Hand-over after the visit to a builder of bagging lines, who wants a palletizer for his own catalogue. He sells to mills, feed plants and cement packers, where people still stack sacks by hand. He needs a four-axis palletizing robot for 200 kg, on its own pedestal and with a fork hand for sacks. He expects to sell 300 a year.

What it must do:
- Carry 200 kg at the tool flange, hand included. Some customers bring their own hands, so the flange is ISO 9409-1, 160 mm circle, six M10.
- Stack 50 kg sacks, 600 long, 300 to 380 wide and 150 thick (mm): 1,200 an hour with quarter turns.
- Reach sack centres 1.3 to 2.3 m from its turning axis, over 270 degrees.
- Pick from a slatted table 700 mm high. The gaps are 36 mm wide at 98 mm pitch, open at one side and 160 mm deep.
- Build stacks up to 1.5 m high, pallet included. Pallets are 150 mm high and stand on the robot's floor. Sacks are to be set down, not dropped.

Where it goes:
- Floor space 1.3 m square; ducts hang at 3.3 m.
- At most 1,800 kg complete, for the customers' fork trucks.
- Three-phase 200 V, 6.5 kW; air at 0.5 MPa.
- Indoors, 0 to 40 °C, in flour or cement dust, two shifts a day. He wants 20,000 hours before an overhaul.
- ISO 10218-1, with stop functions to category 3, PL d. If power or air fails, neither arm nor sack may fall.

The maker is a medium-sized machine builder. It cuts, folds, welds, mills, turns, grinds and paints in house. Its regular suppliers do castings in iron and light metal, forgings, gears, extrusions, moulded and formed plastics, rubber, heat treatment, plating and electronics, and the usual catalogues supply drives, bearings and pneumatics.

The designer's answer:

**Lifting 200 kg at arm's length under a 3.3 m ceiling**

The payload weighs 1.96 kN. On a jointed arm with a geared shoulder it gives 1.96 × 2.3 = 4.5 kN m before the arm's own weight, and every straight lift needs two joints in step. A vertical ram fails on height. The flange must travel from about 0.76 m to 2.08 m, so the top of a one-piece ram stands 1.3 m above the raised flange, at 3.4 m.

I choose a pantograph driven by two straight slides in a turning body. With a ratio of 6, the hand moves six times the reach slide and five times the lift slide, each drive moving it along one straight line. Slides of 250 and 460 mm give 1,500 and 2,300 mm at the hand. The payload puts 5 × 1.96 = 9.8 kN on the lift slide wherever the hand stands. A ratio of 4 would cut that to 5.9 kN, but needs a lift slide of 767 mm and a taller body.

The front boom is 1,300 mm between its pivots, the rear one 1,560, and the forearm 1,500 mm from elbow to wrist. The wrist axis then covers 1,149 to 2,649 mm. The highest point is the hand's hose, at about 2.97 m.

**Slides that must not run away**

With the links' weight I estimate up to 18 kN on the lift. A 28 N m servo, a 2:1 belt and a 12 mm lead give 28 × 2 × 2π / 0.012 × 0.9 = 26.4 kN. The 50 mm screw stands in tension, since the load pulls the carriage up against the lower bearings. Its nut is rated 150 kN; at a mean 14 kN that is (150/14)³ = 1,230 million turns, or 25,000 hours at 800 rpm.

A motor brake alone would leave the arm hanging on a belt. So the lift screw carries its own 80 N m brake, against 18,000 × 0.012 / 2π = 34 N m. The reach screw has one of 40 N m against an estimated 17.

Payload weight puts no force on the reach slide, but turning does: 200 kg at 2.3 m and 127 degrees a second pulls 200 × 2.21² × 2.3 × 6 = 13.5 kN, and the links' own weight adds up to 6.7. The reach drive gives 8.1 kN rated and 20 kN peak. The controller must therefore slow the turn when a full load is far out. I accept that, because sacks are lighter.

**Turning**

A crossed roller ring of 540 mm takes the tilting, and a hollow 71:1 reducer inside it takes only torque. Two bearings on one axis would fight, so the reducer stands on a ground spacer and its foot is screwed down last. Servo, belt and reducer give 28 × 2 × 71 × 0.8 = 3,180 N m. The payload alone has 200 × 2.3² = 1,058 kg m², so at rated torque full speed takes at least 0.7 s. The range is 330 degrees, with a buffered stop.

**Keeping the hand level**

A motor at the wrist pivot would be a fifth axis at the end of the arm. Two rods and a lever on the elbow do the job without one. They are flat bars, 28.6 mm thick and 38.1 deep. The longer buckles at π² × 210,000 × 74,100 / 1,500² = 68 kN, against an estimated 21 kN when all brakes fall in. A buckled rod tips the load, and the trade asks for about 3 × 21 = 63 kN. Tubes of 28.6 mm with 6.35 mm walls would buckle at 27 kN, and round rods thick enough, of 34.9 mm, would leave the rear one less than 1 mm beside the cover's edge. The 21 kN is an estimate, and I want it tested: above 68 / 3 = 22.7 kN the bars must be deeper.

The wrist is an aluminium casting with a 0.75 kW servo on an 81:1 reducer. The reducer's bearings take 1,660 N m of tilting; 200 kg hung 0.3 m off centre gives 590.

**Holding a sack**

Suction leaks on dusty paper. Jaws alone, at 880 N and a friction of 0.6, hold 1,050 N, only twice a sack's weight, which a hard stop can use up. So seven stainless tines reach under the sack through the table's gaps, and the jaws steady its sides. Each 15.9 mm tine carries 70 N about 320 mm out: 22,400 / 393 = 57 MPa. The jaws open to 422 mm.

The tines dip 112 mm as they swing out. They open while the jaws still hold the sack above the stack; then the hand lowers and lets go. Bistable valves and check valves keep the hand shut when power or air fails.

**Making 300 a year**

Most of the structure is plate and tube: cut, welded, then machined only where something must fit. Steel S235 should be enough, since stiffness sets the sections. At the elbow the forearm's box sees 2.94 kN m / 265,000 mm³ = 11 MPa from the payload; braked stops and the welds' fatigue are still to be worked out.

The booms are too long for the mill. Their bearing seats are bored first and held on mandrels during welding, and spherical roller bearings take up the remaining error. Where a shaft must slide through, at the front boom's foot and the forearm's hubs, boring comes after welding.

The lift columns are bolted in on ground pads, so weld distortion cannot tilt them. The base, with its drum, boss and flange, is one sand casting in grey iron. The side covers are thermoformed polycarbonate; front and rear panels are folded sheet. Servos, reducers, screws, rails, bearings, brakes and cylinders are bought.

**Cables, assembly, service**

Fourteen lines rise through the hollow reducer. They twist 165 degrees either way over 917 mm, between a gland on the floor and a clamp in the body. The arm's lines part at a connector, then run through a cable chain and inside the front boom and forearm.

Assembly goes upward: pedestal, base, ring and reducer, frame, turn drive, slides, booms, forearm, wrist and rods, covers, hand. Nut housings and pivot blocks are aligned, screwed tight and reamed with their carriages, so those pieces stay together as sets. A new turn belt means unplugging the trunk. For a new reach belt the carriage rests on its outer buffers while the screw's brake is off.

**Check against the brief**

- 200 kg at the flange: met by the lift drive, 26.4 kN against 18; full turning speed far out is not available. The flange is as asked.
- 1,200 sacks an hour: missed; the true rate is to be tested. It allows 3 s a sack. Two quarter turns take 1.4 s even at full speed, and shutting and opening the hand about 1.5 s; run-up, lifting and lowering come on top. A hand for two sacks allows 6 s a trip, but may weigh only 100 kg, needs sacks in pairs, and must turn its full load slower far out, so it may miss too. Does the buyer want it tried, or a lower rate?
- Reach 1.3 to 2.3 m over 270 degrees: met, 1.15 to 2.65 m over 330.
- Sack widths: met, with the jaws settable from 191 mm and opening to 422.
- Table: met; the 15.9 mm tines go 128 mm below the sack's underside, in gaps 36 mm wide and 160 deep.
- Stack height 1.5 m: met; the tines can open above a surface at 1.56 m.
- Setting down: met by calculation, on the first layer too. The tines must clear floor and pallet as they swing, so they open with the sack's underside 289 mm up or higher. Let go there, the sack would fall about 140 mm onto a bare pallet. To carry it down takes 140 / 5 = 28 mm more slide travel, and the lowering sensor and floor stops allow 31. The controller bars this stretch unless the tines are open, and keeps them open there. From the sensor to the floor stops the slide has 17 mm; the stopping distance, and with it the speed allowed there, is to be worked out.
- Floor space: met on the floor, 1,147 mm across the feet. Higher up, the turning body overhangs the square: its rear corners sweep a circle about 1.37 m across. With the hand high and close in, the top of the rear boom leans out to about 0.87 m behind the axis. Fence and walls must stand 0.5 m clear of both, and of the hand and its sack wherever they swing, measured with the slides run onto their buffers, so that nobody is crushed. The wrist axis is then 2.70 m out and the open tines reach 0.89 m beyond it, which makes 2.70 + 0.89 + 0.5 = 4.09 m. The layout drawing in the manual, still to be made, must therefore set the fence line 4.2 m from the turning axis, all round; a customer's longer hand needs a wider one.
- Ceiling: met, 2.97 m.
- Mass: met. My sum of the pieces is about 1,620 kg, of 1,800 allowed.
- 6.5 kW at 200 V: not shown. The servos are rated 11.4 kW together, so the draw is to be worked out, capped in the drives if need be, and tested over real cycles. Air at 0.5 MPa: met, as the cylinder forces assume it.
- 20,000 hours: the lift screw's nut is worked out; its bearings, the pivots, the slewing ring, the guides, the belts, the reducers and the reach screw must follow before release. These, and the seals in dust and temperature, are also to be tested.
- Flour dust: it can explode, and no part is specified for a dust zone. The buyer must say whether his mills have one here; if so, the whole robot must be rated for it, not only its electrical parts.
- ISO 10218-1 and PL d: two-channel sensors guard both ends of turn, reach and lift; the assessment is to be done.
- Nothing falls: met by calculation for the arm; the hand is to be tested. With the tines open the jaws alone hold the sack, and it slips if the hand brakes at over 1,050 / 50 − 9.8 = 11.2 m/s². The braking there is to be calculated, and softened if it is harder.

Some gaps are tight. The rear rod passes the cover's rubber edge by about 4 mm, and the hand's junction box passes the forearm by about 6. Both ends of the rear rod are ball joints, which would let the flat bar roll about 13 degrees and touch that edge. So its two eyes, drawn straight, must be locked 10 degrees askew to the bar, one each way; that leaves at most 4 degrees of roll and a gap of about 2.5 mm. On the inner buffers the folded forearm comes within about 4 mm of the rear boom's tube. On a higher stand, with the hand at its lowest and close in, the front rod passes the front boom's fork by about 1 mm. All four need checking on every robot. Tube and weld tolerances can use up the 1 mm: they are to be added up first, and the fork cut back there if they do.

Not yet in the model below:
- Two-sack hand: waits for the buyer's answer.
- Rear rod's eyes: to be turned askew.

design.py (build123d, millimetres) builds the pieces and their assembly, and ends with product, the parts list, where each made piece names the folder of its shop programs. Its other words: bodies: what moves as one, the first standing still; joins: how the copies of a body hold; joints: a tree, each at 0 in the pose drawn; after: joints that move first; holds_by: the pair that keeps a setting, or hand, or load; stops: copies that meet at the end of a range; loops: pins that close a linkage; couples: gears, screws, belts and cables; cables: drawn only; order: each copy with the way it comes from, and how far; show: about six seconds of the product at work; stands: false if it is held, hung or bolted down; mounted: what a wall, door or bench holds; yearly: how many are made in a year; spec: the ratings, loads, sizes and flows of such a product; turn: leaves its place by turning; drives: what moves each axis; tools: tool points with their payload; unit: two parts of one bought reducer or screw; tolerances: datums, sizes and fits that matter, by piece. Part 1 of 6:

FILE: design.py
import functools
import itertools
import math
from contextlib import contextmanager

from build123d import *


def sin(angle):
    return math.sin(math.radians(angle))


def cos(angle):
    return math.cos(math.radians(angle))


def polar(length, angle, start=(0, 0)):
    return start[0] + length * cos(angle), start[1] + length * sin(angle)


def ring_of(count, pitch_circle, first=0):
    return [polar(pitch_circle / 2, first + 360 * k / count) for k in range(count)]


def corners(x, y):
    return [(i * x, j * y) for i in (-1, 1) for j in (-1, 1)]


# ---------------------------------------------------------------- stock and fasteners
PLATE, PLATE_19, PLATE_16, PLATE_13, PLATE_10, PLATE_6, PLATE_5 = 25.4, 19.05, 15.88, 12.7, 9.53, 6.35, 4.76  # inch plate
CLEAR = {3: 3.4, 4: 4.5, 5: 5.5, 6: 6.6, 8: 9, 10: 11, 12: 13.5, 16: 17.5, 20: 22}
SINK = {5: (9.5, 5.5), 6: (11, 6.5), 8: (15, 8.5), 10: (18, 11), 12: (19.5, 13), 16: (26, 17), 20: (33, 8)}
HEAD = {3: 5.5, 4: 7, 5: 8.5, 6: 10, 8: 13, 10: 16, 12: 18, 16: 24, 20: 30}
PITCH = {3: 0.5, 4: 0.7, 5: 0.8, 6: 1, 8: 1.25, 10: 1.5, 12: 1.75, 16: 2, 20: 2.5}
FINE = 1.5
DOWEL, DOWEL_LONG, DOWEL_IN = 10, 30, 15
LEAD_IN, COUNTERSINK, PRESS, SLIP = 1, 0.6, 0.03, 0.05
DOWEL_SEAT, DOWEL_OUT, TIGHT = DOWEL - PRESS, DOWEL_LONG - DOWEL_IN + 1, 0.08  # TIGHT: interference of large turned rings
NIP, SIDE_PLAY = 0.15, 0.6  # a cap stands off its housing by NIP and so clamps the bearing; SIDE_PLAY lies beside each welded fork
VENT_HOLE, TOOLING_HOLE = 6.5, 11
EDGE_BREAK, PLASMA_BREAK = 0.3, 1  # laser-cut and plasma-cut edges that a hand meets are broken by this much; they are drawn square
# Seats of bearings that are not pressed in are H7, their journals h6; both are drawn at the nominal size

# ---------------------------------------------------------------- pantograph, as (x, z) in the side view
RATIO, BOOM, FOREARM = 6, 1300, 1500
BOOM_ANGLE, FOREARM_ANGLE = 109, 231.5
TAIL, HEEL = FOREARM / (RATIO - 1), BOOM / (RATIO - 1)
A = (215, 1315)  # the rear boom on the lift carriage
B = polar(HEEL, BOOM_ANGLE, A)
C = polar(BOOM, BOOM_ANGLE, B)
D = polar(TAIL, FOREARM_ANGLE, B)
E = polar(TAIL, FOREARM_ANGLE, C)
F = polar(FOREARM, FOREARM_ANGLE, E)
REAR_CRANK, FRONT_CRANK = (150, 135), (-135, 150)
K, J = [(p[0] + REAR_CRANK[0], p[1] + REAR_CRANK[1]) for p in (D, E)]
H, G = [(p[0] + FRONT_CRANK[0], p[1] + FRONT_CRANK[1]) for p in (E, F)]
LIFT_STROKE, REACH_STROKE, OVERTRAVEL, TURN_RANGE = 460, 250, 8, 330

# ---------------------------------------------------------------- pedestal
MOUNT_Z, PEDESTAL = 575, 920
TUBE, TUBE_WALL, TUBE_R = 82.55, 4.76, 9.5  # the nearest inch tube
POST_AT, FRAME_TOP = (PEDESTAL - TUBE) / 2, MOUNT_Z - PLATE
RAIL_LONG = PEDESTAL - 2 * TUBE
CORNER_POST_LONG, MIDDLE_POST_LONG = FRAME_TOP - PLATE_13 - TUBE_WALL, FRAME_TOP - PLATE_13 - 2 * TUBE
BEARER_AT = 215
FOOT_IN, FOOT_OUT, FOOT_TOE, FOOT_R, ANCHOR_AT = -65, 52, 155, 10, 118
GUSSET_WIDE, GUSSET_HIGH, GUSSET_LAND = 30, 90, 10
TOP_PLATE, TOP_PLATE_R, TOP_PLATE_HOLE = 700, 10, 240
TRAY_ANGLE, TRAY_HALF, TRAY_LAP, TRAY_SCREWS = 225, 56, 40, [(x, y) for x in (0, 380) for y in (-47, 47)]  # from the turn axis to the near foot
TRAY_EARTH = (40, 48)  # the pedestal's own earth screw
PLUG_BOX, PLUG_BOX_HALF, PLUG_BOX_HIGH, GLAND_HIGH, SOCKETS = (-45, 480), 40, 50, 10, (116, 259, 402)  # three bulkhead housings Han 24 B

# ---------------------------------------------------------------- base and turn axis
BASE, BASE_R, BASE_THICK, BASE_DRAFT = 580, 30, 30, 2
BASE_SCREWS = corners(262, 160) + corners(160, 262)
DRUM_D, DRUM_BORE, DRUM_HIGH, DRUM_RIM, DRUM_PILOT, CAST_FILLET = 552, 465, 105, 3, 540.4, 8  # the rim centres the slewing ring
BOSS_D, BOSS_HIGH, FOOT_SPACER, FOOT_SPACER_D, FOOT_SPACER_BORE = 260, 54, 6, 250, 70  # the spacer is ground to the measured heights of ring and reducer
GUARD_D, GUARD_BORE, GUARD_SEAT, GUARD_SEAT_DEEP, GUARD_TOP = 63.5, 57.15, 62, 30, 828
DRAINS, RELIEF, RELIEF_DEEP = ring_of(4, 360, 45), (155, 205), 7
RING_D, RING_BORE, RING_SPLIT, RING_HIGH, RING_PROUD = 540, 350, 446, 45, 5  # crossed roller slewing ring
RING_OUTER_SCREWS, RING_INNER_SCREWS = ring_of(12, 505, 15), ring_of(12, 385, 15)
RING_Z = MOUNT_Z + DRUM_HIGH
SEAT_Z, SEAT_DEEP = RING_Z + RING_HIGH + RING_PROUD, 1.75
CYCLO_RATIO, CYCLO_PILOT, CYCLO_Z = 71, 280, MOUNT_Z + BOSS_HIGH + FOOT_SPACER
CYCLO_FOOT_SCREWS, CYCLO_CASE_SCREWS, CYCLO_INPUT_SCREWS = ring_of(8, 200, 22.5), ring_of(12, 312, 15), ring_of(4, 84, 45)
STOP_ANGLE, STOP_RADIUS, STOP_PAD = -45, 322, 3
STOP_LONG, STOP_WIDE, STOP_FOOT, STOP_HIGH, STOP_BUFFER_Z, DOG_HIGH = 63.5, 38.1, 88.9, 90, 62, 83
STOP_SCREWS, SHEAR_PIN, SHEAR_PIN_LONG = corners(18, 32), 20, 40
TURN_BUFFER_D, TURN_BUFFER, TURN_BUFFER_STUD = 50, 30, 16
BUFFER_D, BUFFER, BUFFER_STUD = 30, 20, 10

# ---------------------------------------------------------------- turning frame
DECK_THICK = 31.75
DECK_Z = SEAT_Z - SEAT_DEEP
DECK_TOP = DECK_Z + DECK_THICK
DECK_FRONT, DECK_REAR, DECK_HALF, DECK_R = -388, 495, 295, 40
DECK_NOTCH_X, DECK_NOTCH_Y = 345, (-95, 238)
KEY_HOLE, DECK_TOOLING = 17.5, [(420, -200), (150, 230), (-300, -200)]
RAIL_Y, RAIL_WIDE, RAIL_HIGH, RAIL_PITCH, RAIL_END = 220, 45, 38, 105, 35  # profile rail size 45
BLOCK_WIDE, BLOCK_LONG, BLOCK_STEEL, BLOCK_HIGH, BLOCK_SCREWS, BLOCK_TAPPED = 86, 139.4, 97, 70, corners(30, 30), 17
REACH_RAIL_HOLES, LIFT_RAIL_HOLES, REACH_RAIL_START, LIFT_RAIL_START = 6, 8, -425, 872
BAR_WIDE, SHOULDER = 63.5, 4.5
FRAME_HALF = RAIL_Y + BAR_WIDE / 2
PIVOT_HIGH, CARRIAGE_SEAT = 118, 1.4
REACH_PLATE_Z = D[1] - PIVOT_HIGH - PLATE
REACH_RAIL_Z = REACH_PLATE_Z + CARRIAGE_SEAT - BLOCK_HIGH
BEAM_STOCK, COLUMN_STOCK, LIFT_RAIL_X = 44.45, 82.55, 280
BEAM_HIGH, COLUMN_DEEP = BEAM_STOCK - SHOULDER, COLUMN_STOCK - SHOULDER
BEAM_Z, COLUMN_X = REACH_RAIL_Z - BEAM_HIGH, LIFT_RAIL_X - COLUMN_DEEP
LIFT_PLATE_X = LIFT_RAIL_X + BLOCK_HIGH - CARRIAGE_SEAT
COLUMN_PAD, COLUMN_PAD_SCREWS, COLUMN_PAD_DOWEL, COLUMN_SEAT_TOP = 76, [(0, -20), (0, 20)], [(22, 0)], 1120  # the screws stand on the column's neutral axis
COLUMN_PADS = [((241, 808), 0), ((241, 1062), 180)]  # ground to the measured gaps, they set each column upright whatever the welding did to its side plate
SHELF_TOP, WALL_X, TURN_STAND_TOP, BEAM_GAP, SPOT_FACE = 850, -360, 850, 2, 1
REACH_BLOCKS, REACH_FRONT, REACH_REAR, REACH_HORNS, REACH_NOTCH, PULLEY_NOTCH = (-90, 70), -160, 100, 163, 150, (22, 55)
LIFT_BLOCKS, LIFT_LOW, LIFT_HIGH, BRAKE_NOTCH = (-130, 20), -224, 90, (82, 32)
BLOCK_FLOAT = 1  # only one row of guide blocks lies against a shoulder; the other finds its place before it is screwed down
REACH_TOOLING, LIFT_TOOLING = [(x, y) for x in (-140, 85) for y in (-158, 158)], [(x, y) for x in (-190, 70) for y in (-130, 130)]
A_LOW = SHELF_TOP + BUFFER - LIFT_LOW
A_HIGH = A_LOW + LIFT_STROKE + 2 * OVERTRAVEL
D_IN = COLUMN_X - BUFFER - REACH_HORNS
D_OUT = D_IN - REACH_STROKE - 2 * OVERTRAVEL
BEAM_FRONT, COLUMN_TOP = D_OUT + REACH_FRONT - BUFFER, A_HIGH + LIFT_HIGH + BUFFER
SIDE_PLATE_TOP, SIDE_WINDOW, SIDE_WINDOW_TOP, SIDE_TAIL, SIDE_CHIN = REACH_RAIL_Z - 5, (-205, 95), 1072, 540, 60
END_STOP_THICK, END_STOP_ARM, END_STOP_EDGE, END_STOP_HEEL, END_STOP_SCREWS, END_STOP_TAPPED = 38.1, 101, 18, 58, [(-18, 0), (18, 0)], 30
LIFT_STOP_ARM, FLOOR_STOP_WIDE, FLOOR_STOP_SCREWS, FLOOR_STOP_SLIDE = 210, 88.9, [(-12, 0), (12, 0)], 32  # slid back in its slot, a floor stop frees the whole stroke
WALL_TOWER, WALL_CROWN, WALL_WINDOW_Y, WALL_WINDOW = (150, 80), 56, 175, (90, 140)
WALL_THICK, WALL_SEAT, WALL_TOOLING = 38.1, 196, [(y, z) for y in (-115, 115) for z in (800, 1005)]  # the wall takes the reach screw's thrust; bearing housing and motor plate lie in one milled seat
TIE_X, TIE_HIGH = 97, 69.85
SHELF_FRONT, SHELF_REAR, SHELF_FAR, SHELF_CORNER, SHELF_BUFFER_Y, WEB_X = 290, 564, 340, 55, 120, 295
POST_X, POST_DEEP, POST_WIDE, POST_TOP, POST_SCREWS = 544, 38.1, 88.9, 1588, [(0, -25), (0, 25)]
STAND_FOOT, STAND_HEAD, STAND_NOSE = (150, 290), (66, 338), 25

# ---------------------------------------------------------------- screw drives
REACH_SCREW_D, REACH_LEAD, REACH_OFFSET, LIFT_SCREW_D, LIFT_LEAD, LIFT_OFFSET = 40, 16, 60, 50, 12, 70
REACH_SCREW_Z, LIFT_SCREW_X = REACH_PLATE_Z - REACH_OFFSET, LIFT_PLATE_X + PLATE + LIFT_OFFSET
REACH_SPAN, LIFT_SPAN = TIE_X + PLATE - WALL_X + SPOT_FACE, POST_TOP - SHELF_TOP + SPOT_FACE
NUT_D, NUT_FLANGE, NUT_BODY, NUT_BELOW, REACH_NUT_AT = 63, 14, 89, 48, 8  # ball nut DIN 69051 form B
NUT_SCREWS = [polar(39, a + b) for a in (0, 180) for b in (-45, -15, 15, 45)]
LIFT_NUT_D, LIFT_NUT_FLANGE, LIFT_NUT_BODY, LIFT_NUT_BELOW, LIFT_NUT_AT = 80, 18, 125, 62, -55  # high-load ball nut: 150 kN against 14 kN at work give over 25,000 h
LIFT_NUT_SCREWS, LIFT_NUT_ROOM = ring_of(8, 100, 22.5), 82
# The foot of the lift nut's housing: 49 kN of a braked stop give 10 MPa at its edge against 28 of preload; friction holds 54 kN, and two pins back it up
LIFT_HOUSING_LONG, LIFT_HOUSING_SCREWS, LIFT_HOUSING_PINS = 127, [(x, y) for x in (-44, 0, 44) for y in (-35, 35)], [(-22, 0), (22, 0)]
NUT_HOUSING_TAPPED, LIFT_PIN_IN = 25, 16
NUT_HOUSING_WIDE, NUT_HOUSING_LONG, NUT_HOUSING_SCREWS, NUT_HOUSING_DOWELS = 127, 63.5, corners(15, 42), [(0, -15), (0, 15)]  # four M16: friction holds 36 kN, against 29 of a braked stop
NUT_SEAT_HALF, FITTING = 76, 4.4  # a plate, ground to the measured gap, brings each nut onto its screw's axis; the dowels are reamed after that
NUT_STANDS_OFF = FITTING - CARRIAGE_SEAT
PAIR_BORE, PAIR_D, PAIR_WIDE = 35, 72, 34  # two angular contact bearings 7207, back to back
THRUST_D, THRUST_WIDE = 80, 63  # three ball screw support bearings 35TAC03, two of them against the load
HOUSING_D, HOUSING_FLOOR, HOUSING_SPIGOT, HOUSING_SPIGOT_LONG, HOUSING_THROAT = 114, 4, 76, 12, 61
RETAINER_THICK, RETAINER_BORE, RETAINER_RELIEF, HOUSING_SCREWS = 12, 41, 61, ring_of(6, 98)
TAIL_BORE, TAIL_BEARING_D, TAIL_BEARING_WIDE, TAIL_THROAT, FLOAT = 25, 52, 15, 46, 1  # ball bearing 6205, which floats in its seat
SUPPORT_HALF, SUPPORT_ARM, SUPPORT_LONG, SUPPORT_SCREWS = 45, 110, 130, (-25, 25)
BRAKE_ARM, BRAKE_SUPPORT_LONG, SUPPORT_PANEL_SCREWS = POST_X - LIFT_SCREW_X, 140, [(x, -128) for x in (-30, 30)]
# Each screw has a brake of its own: 1.33 kN of springs on linings of 84 to 116 mm give 40 N m a disc, against 17 N m that the arm puts on the reach screw and 34 on the lift screw
BRAKE_D, BRAKE_PILOT, BRAKE_PILOT_DEEP, BRAKE_SCREWS, BRAKE_JOURNAL = 146, 70, 2, ring_of(4, 130), 19  # key 6 x 6
BRAKE_DISC_D, BRAKE_DISC_PITCH, BRAKE_DISC_TORQUE = 116, 15, 40
BRAKES = {"reach": (1, 55, 36), "lift": (2, 70, 46)}  # discs, height, length of the journal
BRAKE_SPACER, BRAKE_SPACERS, BRAKE_EAR_R, REACH_BRAKE_TURN = 50, [(x, y) for x in (-88, 88) for y in (-40, 15)], 12, 60
PULLEY_THREAD, PULLEY_NUT_D, LOCK_NUT_D = 25, 38, 52
BELT_PITCH, BELT_WIDE, BELT_BACK, BELT_CENTRES, BELT_MIDDLE = 8, 30, 2.2, 188.6, -51  # belt 720-8MGT-30
SMALL_TEETH, LARGE_TEETH, PULLEY_WIDE = 28, 56, 38
PULLEY_END = BELT_MIDDLE - PULLEY_WIDE / 2
LIFT_MOTOR_AT = polar(BELT_CENTRES, -7.5)
MOTOR_PILOT, MOTOR_SCREWS, MOTOR_FLANGE, MOTOR_OPENING = 114.3, ring_of(4, 200, 45), 18, 96  # 180 mm servo flange
TURN_MOTOR_LONG, REACH_MOTOR_LONG, LIFT_MOTOR_LONG = 206, 190, 206
MOTOR_PLATE_LONG, MOTOR_PLATE_WIDE, MOTOR_PLATE_R, MOTOR_PLATE_NOTCH = 250, 184, 11, (12, 60)
SLOT_AT, SLOT_Y, SLIDE_IN, SLIDE_OUT = 107, 80, 11, 3  # each motor slides in to take its belt and out to tension it
MOTOR_PLATE_SCREWS = [(x - (SLIDE_IN - SLIDE_OUT) / 2, y) for x, y in corners(SLOT_AT, SLOT_Y)]
TENSION_BAR, TENSION_AT, TENSION_END, TENSION_BAR_SCREWS, TENSION_BLOCK_SCREWS = 19.05, 138.5, 14, [(0, -SLOT_Y), (0, SLOT_Y)], [(0, -22), (0, 22)]
END_WASHER_D, END_WASHER_THICK = 48, 4.76

# ---------------------------------------------------------------- pivots
SHAFT_D, SLEEVE_OUTSIDE, SEAL_D, SEAL_WIDE = 50, 60, 80, 7
SHAFT_SEAT, SHAFT_SHORT = SHAFT_D - PRESS, 2  # each shaft slides in, and is short so that its keepers clamp hub, sleeves and inner rings
SHIM_D, SHIM = 62, 1.5  # each pack is made up, from 0 to 3, until its sleeve stands level with the bearing's seat: it takes up the raw widths of tube and cheeks
ROLLER_D, ROLLER_WIDE, ROLLER_DEEP = 90, 23, 17  # spherical roller bearing 22210
ROLLER_PROUD = ROLLER_WIDE - ROLLER_DEEP
KEEPER_SCREWS, KEEPER_TAPPED, KEEPER_SINK = ring_of(4, 30, 45), 16, 13.44  # for ISO 10642 M6
CAP_D, CAP_THICK, CAP_RECESS, CAP_EDGE, CAP_SCREWS = 120, 18, 13.5, 1.5, ring_of(4, 104, 45)
NIPPLE_THREAD, GREASE_WAY, GREASE_WAY_Z = 5.5, 3, 8.5  # grease nipple DIN 71412 M6; the open cap's way keeps 1 mm from the bearing's seat and from the seal
BOOM_WIDE, BOOM_WALL, BOOM_R = 152.4, 6.35, 12.7  # the nearest inch tube
FORK_IN = BOOM_WIDE / 2
FORK_OUT = FORK_IN + PLATE
PIVOT_BLOCK_IN, PIVOT_FOOT, PIVOT_R, HORN_R = FORK_OUT + CAP_THICK + 2.5, 100, 72, 26
PIVOT_SCREWS, PIVOT_DOWELS = (-80, 0, 80), (-45, 45)
LUG_OUT, LUG_R, LUG_FOOT, LUG_LAND, LUG_SCREWS, LUG_DOWELS = 74, 62, (-212, 62), 35, (-198, -158, 46), (-178, 22)
NEEDLE_D, NEEDLE_WIDE, NEEDLE_PRESS, LINK_R, LINK_THICK = 72, 40, 0.06, (50, 56), 38.1  # double-row needle roller bearing NA6910

# ---------------------------------------------------------------- booms and forearm
FRONT_DEEP, FRONT_TUBE, FRONT_LOWER_TOP, FRONT_UPPER_LONG = 190.5, (200, BOOM - 285), 380, 450
REAR_DEEP, REAR_TUBE, REAR_LOWER_TOP, REAR_UPPER_LONG = 165.1, (660, BOOM + HEEL - 265), 760, 400
CHEEK_BEVEL, CHEEK_STEP = 18, 6
CHEEK_TOOLING = [(-62, 0), (120, 0)]
BULKHEAD_THICK, BULKHEAD_IN, BULKHEAD_PLAY, BULKHEAD_WINDOW = 6.35, 8, 0.15, (70, 122)
HARNESS_AT, HARNESS_HOLE, HARNESS_IN_BOOM = (64, -50), 44, 40
FOREARM_WIDE, FOREARM_SIDE, FOREARM_SKIN, FOREARM_SEAM = 146, 6.35, 4.76, 0.5
FOREARM_ROUNDS = [(-TAIL, 0, 78), (0, -8, 100), (1370, 8, 90), (FOREARM, 0, 60), (1270, 10, 91), (-20, 22, 110)]
BELLY_WINDOW, BACK_WINDOW, WINDOW_R = (84, 150, 60), (1403, 120, 112), 20  # cable ways: place, length, width; the wrist motor dips into the back one
HUB_D, HUB_LONG, HUB_PLAY, HUB_BEVEL = 76.2, 148, 0.3, 6  # the bevel takes a groove weld of 5 mm, flush with the side

# ---------------------------------------------------------------- levelling linkage
FRONT_ROD_Y, EYE_WIDE, EYE_BORE, EYE_GAP = 117, 25, 20, 5.5  # rod end PHS20
LEVER_IN = FRONT_ROD_Y + EYE_WIDE / 2 + EYE_GAP
REAR_ROD_Y = LEVER_IN + PLATE_16 + EYE_GAP + EYE_WIDE / 2
LEVER_R, LEVER_TIP_R, LEVER_WINDOW_R = 64, 30, 14
LEVER_WINDOW = [(-22, 82), (28, 80), (78, 115), (-69, 123)]
LEVER_HUB_D, LEVER_HUB_IN, LEVER_HUB_LIP, LEVER_SCREWS = 95, 121, 6, ring_of(6, 84)
LEVER_CAP_THICK, ELBOW_NECK, LOCK_NUT_WIDE = 6, 45, 12
PIN_SEAT, PIN_COLLAR_D, PIN_STEP, PIN_THREAD, PIN_NECK, RELIEF_WIDE = 15, 26, 2.5, 26, 13.2, 4
PIN_FLANGE_D, HORN_PIN_FLATS, HORN_PIN_THREAD = 36, 34.925, 24
HORN_GAP = REAR_ROD_Y - EYE_WIDE / 2 - PIVOT_BLOCK_IN - PLATE
ROD_THICK, ROD_DEEP, ROD_BORE, ROD_VENT, EYE_SHANK = 28.575, 38.1, 16, 3.4, 77  # a braked stop puts 21 kN of compression on the rods; the longer buckles at 68
STUD_THREAD, STUD_IN, STUD_COLLAR, STUD_SPIGOT, STUD_NECK, STUD_BEVEL = 44, 24, 8, 20, 17.6, 4  # the bevel takes a groove weld
ROD_NECK = STUD_THREAD - STUD_IN + STUD_COLLAR
CLEVIS_R, CLEVIS_LEG, CLEVIS_EAR, CLEVIS_END = 36, 160, 125, 24
CLEVIS_IN, BRIDGE_AT, BRIDGE_DEEP, BRIDGE_HIGH, BRIDGE_RAISED = FRONT_ROD_Y - PLATE / 2, (100, 132), 38.1, 22.23, 12
REAR_ROD_LONG = BOOM - 2 * (EYE_SHANK + ROD_NECK)
FRONT_ROD_LONG = FOREARM - EYE_SHANK - CLEVIS_LEG - 2 * ROD_NECK
BUSH_BORE, BUSH_D, BUSH_LONG, BUSH_FLANGE, END_CAP_D, END_CAP_THICK, END_CAP_EDGE, SHAFT_THREAD = 20, 26, 24, 5, 48, 11, 3, 15
CLEVIS_SHAFT_LONG = 2 * (CLEVIS_IN + PLATE + SIDE_PLAY)

# ---------------------------------------------------------------- wrist, from the underside of its housing
WRIST_AHEAD, WRIST_DROP = 140, 100
WRIST_X, WRIST_Z = F[0] - WRIST_AHEAD, F[1] - WRIST_DROP
WRIST_R, WRIST_INSIDE, WRIST_DRAFT, WRIST_FLOOR, WRIST_FLOOR_END, WRIST_FILLET = 106, 75.5, 1.2, 22, 88, 5  # wall and floor
WRIST_PIVOT, WRIST_TOP = (WRIST_AHEAD, WRIST_DROP), (WRIST_AHEAD + FRONT_CRANK[0], WRIST_DROP + FRONT_CRANK[1])
WRIST_LOBE_R, WRIST_TOP_R, WRIST_HEEL, WRIST_BROW, WRIST_SPOT = 64, 32, 90, 135, 76
HOOD_THICK, HOOD_LONG, HOOD_HALF, HOOD_START, HOOD_NOSE, HOOD_SCREWS = 1.9, 147, 96, 10, (38, 55), [(28, 0), (135, -84), (135, 84)]
WRIST_SPOT_Y = CLEVIS_IN - BUSH_FLANGE - SIDE_PLAY
WRIST_TOOLING, WRIST_DATUM = [(25, 40), (45, 175)], 104.5  # clamping holes and milled flats
FITTING_Z, FITTING_OUT, FITTING_HIGH, FITTING_THREAD, FITTING_FLATS, HOSE_D = 100, 126, 38, 25, 32, 21
GEAR_RATIO, GEAR_PILOT, GEAR_TOP, GEAR_OUTPUT_Z = 81, 136, 90, -27
GEAR_SCREWS, GEAR_OUTPUT_SCREWS, WRIST_MOTOR_SCREWS = ring_of(12, 152, 15), ring_of(8, 72, 22.5), ring_of(4, 90, 45)
FLANGE_D, FLANGE_THICK, FLANGE_PILOT, FLANGE_RECESS, FLANGE_REGISTER, FLANGE_BORE = 200, 26, 100, 8, 2, 40  # ISO 9409-1-160-6-M10
FLANGE_SCREWS, FLANGE_DOWEL = ring_of(6, 160, 30), (80, 0)
FLANGE_Z = WRIST_Z + GEAR_OUTPUT_Z + FLANGE_REGISTER - FLANGE_THICK

# ---------------------------------------------------------------- hand for sacks of 50 kg, from the middle of the tool flange
HAND_HALF, HAND_NEAR, HAND_FAR = 148, -325, 260
HAND_WINDOW_AT, HAND_WINDOW = (-62, -190), (70, 100)
PILOT_BORE, PILOT_PROUD = 90, 5
FORK_PIVOT, FORK_HEAD_LONG, FORK_LEVER_X = (-330, -102), 110, 157
HAND_SIDE_OUT, HAND_SIDE_HIGH, HAND_EYE_R = FORK_LEVER_X - PLATE / 2 - BUSH_FLANGE - SIDE_PLAY, 100, 32
HAND_SIDE_TOOLING = [(-272, -85), (-95, -105)]
FORK_HEAD_R, FORK_LEVER_HALF, FORK_BAR, CROSS_BAR_Z, TINE_BAR_Z, TINE_BAR_LONG = 30, 16, 31.75, -305, -473, 644
TINE_HOLE = 16.5
CRANK_BUSH, LUG_BUSH, PIN_PLAY = (20, 24, 15), (16, 20, 12), 0.1  # bore, diameter and length of the fork cylinder's bronze bushes
FORK_SHAFT_LONG = 2 * FORK_LEVER_X + PLATE
TINES, TINE_PITCH, TINE_D, TINE_M, TINE_TIP, TINE_Z, TINE_LONG, TINE_BEND, TINE_THREAD, TINE_PROUD = 7, 98, 15.875, 16, 2, -614, 360, 32, 24, 19
COLLAR_FLATS, COLLAR_HIGH = 23.812, 15
JAW_Y, JAW_HALF, JAW_Z, JAW_ARM_X, JAW_ARM_HALF, JAW_BEAM = (-130, 150), 290, (-548, -412), 205, 15, (-312, -228)
GUIDE_X, GUIDE_Z, GUIDE_D, GUIDE_BORE, GUIDE_LONG, GUIDE_PLAY = 80, -270, 35, 19, 560, 0.2
JAW_BORE, JAW_SCREWS, JAW_FLANGE, JAW_FLANGE_SINK, ROD_CLAMP_LONG = 60, ring_of(4, 78, 45), 13, 8.1, 43
LINEAR_BUSH_LONG = 200  # of triple length: the clamp puts 106 N m on each
CLAMP_BORE, CLAMP_ROD, CLAMP_STROKE, CLAMP_SIDE, CLAMP_SCREWS = 50, 16, 125, 65, corners(23.25, 23.25)  # compact cylinder ISO 21287
CLAMP_BARREL, CLAMP_LONG = 45 + CLAMP_STROKE, 53 + CLAMP_STROKE
# The middle hanger carries the clamp cylinder; the far one stops the set jaw while the middle of any sack still lies over the tines
HANGER_Y, HANGER_HALF, HANGER_FOOT, HANGER_WINDOW = (-305, JAW_Y[0] + CLAMP_LONG, 237), 115, 41, (150, 178, -139)
HANGER_RELIEF, HANGER_RELIEF_DEEP = 26, 32  # here the heads of two flange screws pass the middle hanger and its welds
FACING_LONG, FACING_HIGH, FACING_THICK, FACING_Z = 560, 120, 3, -485  # rubber on both jaws: 880 N of clamp hold 1,050 N at a friction of 0.6, twice the sack's weight
PAD_THICK, PAD_Z, PAD_STUDS = 1.9, (-568, -326), [(x, z) for x in (-205, 0, 205) for z in (-522, -440)]
FORK_BORE, FORK_ROD, FORK_STROKE, FORK_SIDE, FORK_BARREL_START = 80, 25, 125, 95, 36  # cylinder ISO 15552 with rear clevis MP2 and rod clevis ISO 8140
FORK_BARREL, FORK_CYLINDER_LONG = 128 + FORK_STROKE, 290 + FORK_STROKE
REAR_CLEVIS, REAR_CLEVIS_GAP, ROD_CLEVIS, ROD_CLEVIS_LONG = 90, 50, 40, 80
FORK_CRANK, CRANK_LEAN, CRANK_KNEE, CYLINDER_Z, CYLINDER_EYE_R, CYLINDER_LUG_R, CYLINDER_LUG_HALF = 100, 35, 25, -125, 22, 18, 26
CYLINDER_LUG_FOOT, CYLINDER_LUG_TOE, CRANK_HEEL = 50, 6, 16
CRANK_PIN = polar(FORK_CRANK, CRANK_LEAN - 90, FORK_PIVOT)
CYLINDER_PIVOT = (CRANK_PIN[0] + math.sqrt(FORK_CYLINDER_LONG ** 2 - (CYLINDER_Z - CRANK_PIN[1]) ** 2), CYLINDER_Z)
BOX_AT, BOX_SCREWS, VALVE_AT, VALVE_SCREWS = (72, -245), [(-66, 0), (66, 0)], (150, -62), [(-58, 0), (58, 0)]
WRIST_RANGE, WRIST_END = 330, 65  # with the forearm level, the box passes under it and the hose stops beside it

# ---------------------------------------------------------------- covers
COVER_WALL, COVER_ROUND, COVER_DRAFT, PANEL_THICK, PANEL_R = 3.1, 20, 8.5, 1.9, 2.5
PANEL_HOLE, SLEEVE_D, SLEEVE_FLANGE = 7.5, 7.3, 1
SIDE_SPACER, TOP_SPACER, FRONT_SPACER, REAR_SPACER = 110, 135, 145, 65
SPACER_FLATS, SPACER_STUD, SPACER_NECK, SPACER_TAPPED, SPACER_SEAT = 19.05, 18, 9.5, 14, 21
COVER_BOTTOM, BAND_LOW, BAND_TOP, COVER_TOP = DECK_Z - PANEL_THICK, 925, 1192, 1825
COVER_FRONT = WALL_X - PLATE - FRONT_SPACER - PANEL_THICK
COVER_REAR = POST_X + POST_DEEP / 2 + REAR_SPACER + PANEL_THICK
COVER_SIDE, COVER_SHOULDER, COVER_SEAM, SEAM_GAP = FRAME_HALF + TOP_SPACER + COVER_WALL, 290, 138, 1
SIDE_FRONT, SIDE_REAR, SIDE_TOP = -365, 500, 1672
SKIRT_FRONT, SKIRT_REAR, SKIRT_SIDE, SKIRT_CORNER = -400, 525, 320, (15, 6)
CROWN_CENTRE, CROWN_R, CROWN_SIDE_R = (1290, -190), 2281, 2155
NAPE, NAPE_TOP, NAPE_SIDE, RIDGE_Y = (585, 1700), 520, (440, 1595), 215
SLOT_HALF, NOTCH_Z, FRONT_PANEL_TOP, PANEL_LIP, SLOT_TRIM = 190, 1405, 1200, 22, 3  # the rear rod passes over the notch when the hand is low and far out
REAR_PANEL_TOP = POST_TOP + PLATE_19 + PANEL_THICK
GROOVES, GROOVE_Z, GROOVE_PITCH, GROOVE_FLOOR, GROOVE_FLANK, GROOVE_R = 4, 985, 61, 19, 33, 15  # rounded so that the hot sheet follows them
GROOVE_END, GROOVE_RAMP = 156, 25  # at the front they run out short of the seam
GROOVE_DEEP = COVER_SIDE - COVER_WALL - SIDE_SPACER - FRAME_HALF - PLATE_19
VENTS, VENT_X, VENT_Z, VENT_LONG, VENT_HIGH, VENT_PITCH, VENT_R = 3, 0, 800, 330, 26, 48, 8
SCREEN_LONG, SCREEN_HIGH, SCREEN_THICK = 360, 142, 1
LOUVRES, LOUVRE_LONG, LOUVRE_HIGH, LOUVRE_PITCH, LOUVRE_START = 4, 132, 20, 39, 31
SIDE_SCREWS, TOP_SCREW = [(-300, GROOVE_Z), (240, GROOVE_Z)], (240, 1560)
FRONT_SCREWS, REAR_SCREWS = [(y, 1050) for y in (-112, 112)], [(y, 1020) for y in (-25, 25)]
CHIN_SCREWS, CHIN_END = [(-368, y) for y in (-112, 112)], -352
SEAM_UP, SEAM_SCREWS = 28, (-38, 16)  # two screws join each cover to the front panel, up the skirt and across the seam
STRAP_ARMS, STRAP_WIDE = (32, 56), 24
CLEAT_X, CLEAT_SCREW_Y = (-340, 280), 278  # screws under the deck hold each cover's lower edge
CLEAT_IN, CLEAT_UP, CLEAT_WIDE = 262, 35, 40

# ---------------------------------------------------------------- overtravel sensors, their board and the cable trunk
SENSOR_D, SENSOR_LONG, SENSOR_THREAD, SENSOR_NUT, SENSOR_HOLE, SENSOR_GAP = 18, 74, 66, 4, 18.5, 3
SENSOR_EYE_R, SENSOR_ARM, SENSOR_SCREWS, SENSOR_TRAVEL, SENSOR_SPACER = 16, 58, (-9, 9), 6, 20
TRIP = BLOCK_STEEL / 2 - OVERTRAVEL + 1  # a guide block's steel body covers its sensor 1 mm past the end of the stroke
REACH_SENSORS, REACH_SENSOR_Z = (D_OUT + REACH_BLOCKS[0] - TRIP, D_IN + REACH_BLOCKS[1] + TRIP), 1150
# On this pedestal the jaws set the first sacks on a bare pallet, with the tines open. The sensor for lowering trips with the sack's underside PALLET_PAST below the pallet's top, and the
# buffers meet the floor stops at PALLET_STOP below it, where even shut tines clear the floor by 33 mm. Swinging tines would strike it, so with the sack's underside less than 289 mm up
# the controller lowers the hand only while the fork's reed switch shows the tines open, and keeps them open
# For a higher stand the stops slide back, and the column has holes for the sensor at the end of the whole stroke
PALLET_HIGH, PALLET_PAST, PALLET_STOP, LIFT_SENSOR_X = 150, 15, 100, 320
SACK_UNDERSIDE = FLANGE_Z + TINE_Z + TINE_D / 2
A_FLOOR, A_STOP = [round(A[1] + (SACK_UNDERSIDE - PALLET_HIGH + past) / (RATIO - 1)) for past in (PALLET_PAST, PALLET_STOP)]
LIFT_SENSORS = (A_LOW + LIFT_BLOCKS[0] - TRIP, A_FLOOR + LIFT_BLOCKS[1] + BLOCK_STEEL / 2, A_HIGH + LIFT_BLOCKS[1] + TRIP)
TURN_SENSOR_AT = 11.1  # degrees beside the dog: the stop block passes under it half a degree past the range
TIE_Z = REACH_SCREW_Z - SUPPORT_ARM
TRUNK_D, TRUNK_BAND, TRUNK_BOSS, TRUNK_SCREWS, EARTH_AT = 50, 16, 32, (-42, 42), (235, 0)
TRUNK_SPACER, TRUNK_DROP = TIE_X - TRUNK_BOSS, 15  # the clamp hangs below the tie's middle, so that the thickest cables bend over under the reach nut's housing
TRUNK_Z = TIE_Z - TRUNK_DROP
TRUNK = {"limits": (6, 6), "earth": (5, 23), "turn encoder": (7, 42), "turn power": (16, 78), "lift power": (16, 139), "lift encoder": (7, 175), "reach encoder": (7, 197), "reach power": (13.5, 229),
         "wrist power": (8, 263), "air": (12, 295), "hand signals": (7, 324), "wrist encoder": (7, 346), "reach brake": (7, None), "lift brake": (7, None)}  # diameter, and angle on the rim
TRUNK_CORE = {"reach brake": (0, 0), "lift brake": (9, 0)}
CHAIN_Y, CHAIN_HALF, CHAIN_AXIS, CHAIN_END_LONG, CHAIN_SCREWS, CHAIN_FIXED_X, CHAIN_TRAY_FRONT, CHAIN_TRAY_SCREWS = -130, 32, 14, 40, corners(12, 26), -90, -280, (-20, 20)
CHAIN_TRAY_Z, CHAIN_STRAIGHT = TIE_Z + TIE_HIGH / 2, 165  # the chain is this much longer than its bow
ARM_BOX, ARM_BOX_Y, ARM_BOX_SCREWS, ARM_SOCKET_Z = (-36, 68), (-30, 22), [(-24, -4), (56, -4)], 12  # on the chain's tray: here the arm's lines are unplugged from the trunk
ARM_SOCKETS, ARM_PLUG_THREAD, ARM_PLUG_LONG = {"wrist power": -20, "air": 4, "hand signals": 28, "wrist encoder": 52}, 17, 30
BOARD_AT, BOARD_LONG, BOARD_WIDE, BOARD_THICK, BOARD_SCREWS, BOARD_SPACER = (170, 895), 130, 80, 1.6, corners(60, 35), 10
BOARD_TRUNK, BOARD_PLUGS = (-25, -30), [(x, 20) for x in range(-50, 51, 20)]


# ================================================================ features and sketches
X, Y, Z = Vector(1, 0, 0), Vector(0, 1, 0), Vector(0, 0, 1)
STANDING = (Align.CENTER, Align.CENTER, Align.MIN)


def level(points, z):
    return [(x, y, z) for x, y in points]


def about(centre, points):
    return [(centre[0] + x, centre[1] + y) for x, y in points]


def paired(places, y):
    return [(x, side * y) for x in places for side in (-1, 1)]


def turned_by(angle, points):
    return [(x * cos(angle) - y * sin(angle), x * sin(angle) + y * cos(angle)) for x, y in points]


def holes(points, way, d, depth):
    """Plain or tapped holes, from the points into the work."""
    with Locations(*[Plane(p, z_dir=way) for p in points]):
        Cylinder(d / 2, depth, align=STANDING, mode=Mode.SUBTRACT)


def sunk_holes(points, way, m, depth):
    """Clearance holes, counterbored for socket screws."""
    holes(points, way, CLEAR[m], depth)
    holes(points, way, *SINK[m])


def seat(point, way, d, depth):
    """A fitted bore with a 30 degree lead-in."""
    holes([point], way, d, depth)
    with Locations(Plane(point, z_dir=way)):
        Cone(d / 2 + LEAD_IN * sin(30) / cos(30), d / 2, LEAD_IN, align=STANDING, mode=Mode.SUBTRACT)


def dowel_holes(points, way, d=DOWEL_SEAT, depth=DOWEL_IN):
    """Blind reamed holes that end in the drill's point."""
    holes(points, way, d, depth)
    with Locations(*[Plane(Vector(p) + way * depth, z_dir=way) for p in points]):
        Cone(d / 2, 0, 0.3 * d, align=STANDING, mode=Mode.SUBTRACT)


def reamed(points, way, d, depth):
    """Reamed holes with a countersunk mouth."""
    holes(points, way, d, depth)
    with Locations(*[Plane(p, z_dir=way) for p in points]):
        Cone(d / 2 + COUNTERSINK, d / 2, COUNTERSINK, align=STANDING, mode=Mode.SUBTRACT)


def bearing_seat(point, way):
    """Seats of a spherical roller bearing and its lip seal in a cheek, and the tapped holes of its cap."""
    holes([point], way, SEAL_D, PLATE)
    seat(point, way, ROLLER_D, ROLLER_DEEP)
    face = Plane(point, x_dir=X, z_dir=way)
    holes([face.from_local_coords(p) for p in level(CAP_SCREWS, 0)], way, 6, PLATE)


def outline(*points):
    """A polygon; a third number rounds that corner."""
    with BuildSketch() as sketch:
        flat = [p[:2] for p in points]
        area = sum(a[0] * b[1] - a[1] * b[0] for a, b in zip(flat, flat[1:] + flat[:1]))
        Polygon(*(flat if area > 0 else flat[::-1]), align=None)
        for p in points:
            if len(p) > 2:
                fillet(sketch.vertices().sort_by_distance((*p[:2], 0))[0], p[2])
    return sketch.sketch


def half_section(*points):
    """The (radius, z) section of a round piece."""
    return Plane.XZ * outline(*points)


def tangent_angle(a, b):
    """Direction of the outward normal on the common tangent from circle a to circle b."""
    return math.degrees(math.atan2(b[1] - a[1], b[0] - a[0]) - math.acos((a[2] - b[2]) / math.dist(a[:2], b[:2])))


def wrapped(*circles):
    """The outline of a band round circles (x, y, r), listed anticlockwise; r = 0 is a corner."""
    pairs = list(zip(circles, circles[1:] + circles[:1]))
    angles = [tangent_angle(a, b) for a, b in pairs]
    with BuildSketch() as sketch:
        with BuildLine():
            for (a, b), before, angle in zip(pairs, angles[-1:] + angles, angles):
                if a[2]:
                    CenterArc(a[:2], a[2], before, (angle - before) % 360)
                Line(polar(a[2], angle, a), polar(b[2], angle, b))
        make_face()
    return sketch.sketch


def bent(points, thickness, radius):
    """The section of a sheet whose outside follows the points, turning left."""
    ways = [(Vector(b) - Vector(a)).normalized() for a, b in zip(points, points[1:])]
    inward = [Z.cross(w) for w in ways]
    mitres = [inward[0], *[(a + b) / (1 + a.dot(b)) for a, b in zip(inward, inward[1:])], inward[-1]]
    inner = [tuple(Vector(p) + m * thickness)[:2] for p, m in zip(points, mitres)]
    return outline(points[0], *[(*p, radius + thickness) for p in points[1:-1]], points[-1], inner[-1], *[(*p, radius) for p in inner[-2:0:-1]], inner[0])


def box_section(wide, deep, wall, r):
    with BuildSketch() as sketch:
        RectangleRounded(wide, deep, r)
        RectangleRounded(wide - 2 * wall, deep - 2 * wall, r - wall, mode=Mode.SUBTRACT)
    return sketch.sketch


def hexagon(flats):
    with BuildSketch() as sketch:
        RegularPolygon(flats / 2, 6, major_radius=False)
    return sketch.sketch


def block(x, y, z, mode=Mode.ADD):
    """A box between the given limits."""
    with Locations((x[0], y[0], z[0])):
        Box(x[1] - x[0], y[1] - y[0], z[1] - z[0], align=Align.MIN, mode=mode)


def boss(point, way, d, long):
    with Locations(Plane(point, z_dir=way)):
        Cylinder(d / 2, long, align=STANDING)


def round_piece(*points):
    with BuildPart() as piece:
        revolve(half_section(*points), Axis.Z)
    return piece.part


def sleeve(bore, d, low, high):
    return round_piece((bore / 2, low), (d / 2, low), (d / 2, high), (bore / 2, high))


def flat_piece(sketch, thickness):
    with BuildPart() as piece:
        extrude(sketch, thickness, dir=Z)
    return piece.part


# ================================================================ pedestal
def pedestal_tube(long):
    with BuildPart() as piece:
        extrude(box_section(TUBE, TUBE, TUBE_WALL, TUBE_R), long)
        holes([(TUBE / 2, 0, long / 3)], -X, VENT_HOLE, TUBE_WALL)
    return piece.part


def make_corner_post():
    return pedestal_tube(CORNER_POST_LONG)


def make_middle_post():
    return pedestal_tube(MIDDLE_POST_LONG)


def make_pedestal_rail():
    return pedestal_tube(RAIL_LONG)


def make_post_cap():
    with BuildPart() as piece:
        with BuildSketch():
            RectangleRounded(TUBE, TUBE, TUBE_R)
        extrude(amount=TUBE_WALL)
    return piece.part


def make_foot():
    points = [(FOOT_IN, FOOT_IN), (FOOT_TOE, FOOT_IN), (FOOT_TOE, FOOT_OUT), (FOOT_OUT, FOOT_OUT), (FOOT_OUT, FOOT_TOE), (FOOT_IN, FOOT_TOE)]
    with BuildPart() as piece:
        extrude(outline(*[(*p, FOOT_R) for p in points]), PLATE_13)
        holes(level([(ANCHOR_AT, 0), (0, ANCHOR_AT)], 0), Z, CLEAR[20], PLATE_13)
    return piece.part


def make_gusset():
    return flat_piece(outline((0, 0), (GUSSET_WIDE, 0), (GUSSET_WIDE, GUSSET_LAND), (GUSSET_LAND, GUSSET_HIGH), (0, GUSSET_HIGH)), PLATE_10)


def make_top_plate():
    with BuildPart() as piece:
        with BuildSketch():
            RectangleRounded(TOP_PLATE, TOP_PLATE, TOP_PLATE_R)
            Circle(TOP_PLATE_HOLE / 2, mode=Mode.SUBTRACT)
        extrude(amount=PLATE)
        holes(level(BASE_SCREWS, PLATE), -Z, 20, PLATE)
    return piece.part


def make_connector_tray():
    """It lies on the floor, and its notch is welded to the corner of a foot."""
    corner, half = (POST_AT + FOOT_IN) / cos(45), TRAY_HALF
    side = [(PLUG_BOX[0] - 5, half, FOOT_R), (corner + TRAY_LAP, half), (corner + TRAY_LAP, TRAY_LAP)]
    with BuildPart() as piece:
        extrude(outline(*side, (corner, 0, FOOT_R), *[(x, -y, *r) for x, y, *r in side[::-1]]), PLATE_13)
        holes(level([*TRAY_SCREWS, TRAY_EARTH], PLATE_13), -Z, 6, PLATE_13)
    return piece.part


# ================================================================ base
STOP_AT = polar(STOP_RADIUS, STOP_ANGLE)
STOP_BASE_SCREWS = about(STOP_AT, turned_by(STOP_ANGLE, STOP_SCREWS))
DOG_SCREWS = turned_by(180, STOP_BASE_SCREWS)

def base_casting(stock=0):
    """The base as it leaves the sand, with this much stock on the faces that are machined."""
    lean = sin(BASE_DRAFT) / cos(BASE_DRAFT)
    top = DRUM_HIGH + DRUM_RIM
    drum, hub = top - BASE_THICK, BOSS_HIGH - BASE_THICK
    with BuildPart() as piece:
        with BuildSketch(Plane.XY.offset(BASE_THICK)):
            RectangleRounded(BASE, BASE, BASE_R)
        extrude(amount=-BASE_THICK - stock, taper=BASE_DRAFT)
        revolve(half_section(
            (0, BASE_THICK - 1), (DRUM_D / 2 + drum * lean + CAST_FILLET + 1, BASE_THICK - 1), (DRUM_D / 2 + drum * lean + CAST_FILLET + 1, BASE_THICK),
            (DRUM_D / 2 + drum * lean, BASE_THICK, CAST_FILLET), (DRUM_D / 2 - stock * lean, top + stock), (DRUM_BORE / 2 + stock * lean, top + stock),
            (DRUM_BORE / 2 - drum * lean, BASE_THICK, CAST_FILLET), (BOSS_D / 2 + hub * lean, BASE_THICK, CAST_FILLET),
            (BOSS_D / 2 - stock * lean, BOSS_HIGH + stock), (0, BOSS_HIGH + stock)), Axis.Z)
        with BuildSketch(Plane.XY.offset(BASE_THICK)):
            with Locations(STOP_AT):
                RectangleRounded(STOP_LONG + 4, STOP_FOOT + 4, 5, rotation=STOP_ANGLE)
        extrude(amount=STOP_PAD + stock, taper=BASE_DRAFT)
        (inner, outer), flare = RELIEF, (stock + 1) / RELIEF_DEEP * CAST_FILLET
        revolve(half_section((inner - flare, -stock - 1), (outer + flare, -stock - 1), (outer - CAST_FILLET, RELIEF_DEEP, CAST_FILLET), (inner + CAST_FILLET, RELIEF_DEEP, CAST_FILLET)), Axis.Z, mode=Mode.SUBTRACT)
    return piece.part


def make_base():
    with BuildPart() as piece:
        add(base_casting())
        holes([(0, 0, DRUM_HIGH)], Z, DRUM_PILOT, DRUM_RIM)
        seat((0, 0, BOSS_HIGH), -Z, GUARD_SEAT, GUARD_SEAT_DEEP)
        holes([(0, 0, 0)], Z, GUARD_BORE, BOSS_HIGH)
        sunk_holes(level(BASE_SCREWS, BASE_THICK), -Z, 20, BASE_THICK)
        sunk_holes(level(CYCLO_FOOT_SCREWS, 0), Z, 16, BOSS_HIGH)
        holes(level(RING_OUTER_SCREWS, DRUM_HIGH), -Z, 12, 27)
        holes(level(STOP_BASE_SCREWS, BASE_THICK + STOP_PAD), -Z, 12, BASE_THICK + STOP_PAD)
        reamed([(*STOP_AT, BASE_THICK + STOP_PAD)], -Z, SHEAR_PIN, BASE_THICK + STOP_PAD)
        holes(level(DRAINS, 0), Z, TOOLING_HOLE, BASE_THICK)
    return piece.part


def make_reducer_spacer():
    with BuildPart() as piece:
        Cylinder(FOOT_SPACER_D / 2, FOOT_SPACER, align=STANDING)
        holes([(0, 0, 0)], Z, FOOT_SPACER_BORE, FOOT_SPACER)
        holes(level(CYCLO_FOOT_SCREWS, 0), Z, CLEAR[16], FOOT_SPACER)
    return piece.part


GUARD_Z = MOUNT_Z + BOSS_HIGH - GUARD_SEAT_DEEP


def make_cable_guard():
    r, long, bore = (GUARD_SEAT + TIGHT) / 2, GUARD_TOP - GUARD_Z, GUARD_BORE / 2
    return round_piece((bore, 0), (r - 0.5, 0), (r, LEAD_IN), (r, GUARD_SEAT_DEEP + 5), (GUARD_D / 2, GUARD_SEAT_DEEP + 6), (GUARD_D / 2, long), (bore + LEAD_IN, long), (bore, long - LEAD_IN))


def stop_tee(high):
    """A post on a wide foot: four screws hold it down and a pin takes the shear."""
    with BuildPart() as piece:
        Box(STOP_LONG, STOP_FOOT, PLATE, align=STANDING)
        Box(STOP_LONG, STOP_WIDE, high, align=STANDING)
        sunk_holes(level(STOP_SCREWS, PLATE), -Z, 12, PLATE)
        dowel_holes([(0, 0, 0)], Z, SHEAR_PIN - PRESS, SHEAR_PIN_LONG / 2 + 1)
    return piece.part


def make_stop_block():
    with BuildPart() as piece:
        add(stop_tee(STOP_HIGH))
        holes([(0, STOP_WIDE / 2, STOP_BUFFER_Z)], -Y, 10, STOP_WIDE)
    return piece.part


def make_turn_dog():
    return stop_tee(DOG_HIGH)


# ================================================================ turning frame
DOG_ANGLE = STOP_ANGLE + 180
TURN_SENSORS = [polar(STOP_RADIUS, DOG_ANGLE + side * TURN_SENSOR_AT) for side in (1, -1)]
SENSOR_SLOT = [(SENSOR_ARM, y) for y in SENSOR_SCREWS]
COLUMN_SCREWS, COLUMN_DOWELS = [[p for at, turn in COLUMN_PADS for p in about(at, turned_by(turn, points))] for points in (COLUMN_PAD_SCREWS, COLUMN_PAD_DOWEL)]
LIFT_BUFFER_X = LIFT_PLATE_X + PLATE / 2
REACH_MOTOR_Z = REACH_SCREW_Z - BELT_CENTRES
LIFT_MOTOR_XY = (LIFT_SCREW_X - LIFT_MOTOR_AT[1], LIFT_MOTOR_AT[0])


def make_deck():
    near, far = DECK_NOTCH_Y
    with BuildPart() as piece:
        extrude(outline((DECK_FRONT, -DECK_HALF, DECK_R), (DECK_REAR, -DECK_HALF, 15), (DECK_REAR, near, 15), (DECK_NOTCH_X, near, DECK_R), (DECK_NOTCH_X, far, DECK_R),
                        (DECK_REAR, far, 15), (DECK_REAR, DECK_HALF, 15), (DECK_FRONT, DECK_HALF, DECK_R)), DECK_THICK)
        holes([(0, 0, 0)], Z, RING_SPLIT, SEAT_DEEP)
        seat((0, 0, SEAT_DEEP), Z, CYCLO_PILOT, DECK_THICK)
        holes(level(RING_INNER_SCREWS, DECK_THICK), -Z, CLEAR[12], DECK_THICK)
        holes(level(DOG_SCREWS, DECK_THICK), -Z, 12, DECK_THICK)
        reamed([(*polar(STOP_RADIUS, DOG_ANGLE), 0)], Z, SHEAR_PIN, DECK_THICK)
        holes(level(CYCLO_CASE_SCREWS, DECK_THICK), -Z, CLEAR[10], DECK_THICK)
        holes([(WALL_X + PLATE_13 / 2 + 3, 0, DECK_THICK)], -Z, KEY_HOLE, DECK_THICK)
        holes(level(DECK_TOOLING, DECK_THICK), -Z, TOOLING_HOLE, DECK_THICK)
        holes(level(TURN_SENSORS, DECK_THICK), -Z, SENSOR_HOLE, DECK_THICK)
        holes(level(CHIN_SCREWS, 0), Z, 6, 13)
        holes(level(paired(CLEAT_X, CLEAT_SCREW_Y), 0), Z, 8, 21)
        holes([(*EARTH_AT, DECK_THICK)], -Z, 6, 18)
    return piece.part


def make_side_plate():
    front, shelf, (left, right) = WALL_X - PLATE, SHELF_TOP - PLATE, SIDE_WINDOW
    with BuildPart() as piece:
        extrude(outline((front, DECK_TOP), (left, DECK_TOP), (left, SIDE_WINDOW_TOP, 30), (right, SIDE_WINDOW_TOP, 10), (right, DECK_TOP), (DECK_REAR - 10, DECK_TOP), (SIDE_TAIL, shelf - 15),
                        (SIDE_TAIL, shelf), (LIFT_RAIL_X, shelf, 8), (LIFT_RAIL_X, SIDE_PLATE_TOP), (BEAM_FRONT, SIDE_PLATE_TOP), (BEAM_FRONT, BEAM_Z), (front, BEAM_Z - SIDE_CHIN, 30)), PLATE_19)
        holes(level(SIDE_SCREWS, PLATE_19), -Z, 12, PLATE_19)
        holes(level(COLUMN_SCREWS, PLATE_19), -Z, CLEAR[20], PLATE_19)
        holes(level(COLUMN_DOWELS, PLATE_19), -Z, DOWEL, PLATE_19)
        holes(level(about(BOARD_AT, BOARD_SCREWS), PLATE_19), -Z, 3, 8)
        for at, angle in [*[((x, REACH_SENSOR_Z), -90) for x in REACH_SENSORS], ((LIFT_SENSOR_X, LIFT_SENSORS[0]), 180)]:
            holes(level(about(at, turned_by(angle, SENSOR_SLOT)), PLATE_19), -Z, 6, 12)
    return piece.part


def rail_holes(start, count):
    return [(start + RAIL_END + k * RAIL_PITCH, 0) for k in range(count)]


def rail_bar(ends, stock):
    """A bar with a rail seat and its datum shoulder."""
    with BuildPart() as piece:
        block(ends, (-BAR_WIDE / 2, BAR_WIDE / 2), (0, stock))
        block(ends, (-RAIL_WIDE / 2, BAR_WIDE / 2), (stock - SHOULDER, stock), Mode.SUBTRACT)
    return piece.part


def make_reach_beam():
    with BuildPart() as piece:
        add(rail_bar((BEAM_FRONT, COLUMN_X - BEAM_GAP), BEAM_STOCK))
        holes(level(rail_holes(REACH_RAIL_START, REACH_RAIL_HOLES), BEAM_HIGH), -Z, 12, 23)
        holes([(BEAM_FRONT, y, BEAM_HIGH / 2) for y, _ in END_STOP_SCREWS], X, 12, END_STOP_TAPPED)
    return piece.part


def make_stop_heel():
    """It fills the corner under a beam's nose, so that the end stop bears over its whole heel."""
    with BuildPart() as piece:
        block((BEAM_FRONT, WALL_X - PLATE), (-BAR_WIDE / 2, BAR_WIDE / 2), (0, END_STOP_THICK))
    return piece.part


def column(side):
    """A bar for a lift rail, with a milled seat for its pads on the outer side: +Y (1) or -Y (-1)."""
    outer, pads, inward = side * BAR_WIDE / 2, side * (BAR_WIDE / 2 - FITTING), Y * -side
    with BuildPart() as piece:
        add(rail_bar((DECK_TOP, COLUMN_TOP), COLUMN_STOCK))
        block((DECK_TOP, COLUMN_SEAT_TOP), sorted((pads, outer)), (0, COLUMN_STOCK), Mode.SUBTRACT)
        holes(level(rail_holes(LIFT_RAIL_START, LIFT_RAIL_HOLES), COLUMN_DEEP), -Z, 12, 23)
        holes([(COLUMN_TOP, y, LIFT_BUFFER_X - END_STOP_ARM - COLUMN_X) for y, _ in END_STOP_SCREWS], -X, 12, END_STOP_TAPPED)
        holes([(REACH_PLATE_Z + PLATE / 2, 0, 0)], Z, 8, 13)
        holes([(TOP_SCREW[1], outer, TOP_SCREW[0] - COLUMN_X)], inward, 12, SPACER_SEAT)
        dowel_holes([(z, pads, x - COLUMN_X) for x, z in COLUMN_DOWELS], inward)
        holes([(z, pads, x - COLUMN_X) for x, z in COLUMN_SCREWS], inward, 20, BAR_WIDE)
    return piece.part


def make_column():
    """The near column: the master rail lies against its shoulder."""
    with BuildPart() as piece:
        add(column(1))
        holes([(z + along, BAR_WIDE / 2, LIFT_SENSOR_X - arm - COLUMN_X) for z in LIFT_SENSORS[1:] for arm, along in SENSOR_SLOT], -Y, 6, 11)
    return piece.part


def make_far_column():
    """It has no shoulder: its rail is clocked parallel to the master rail, within the play of its screws."""
    with BuildPart() as piece:
        add(column(-1))
        block((DECK_TOP, COLUMN_TOP), (-BAR_WIDE / 2, 0), (COLUMN_DEEP, COLUMN_STOCK), Mode.SUBTRACT)
    return piece.part
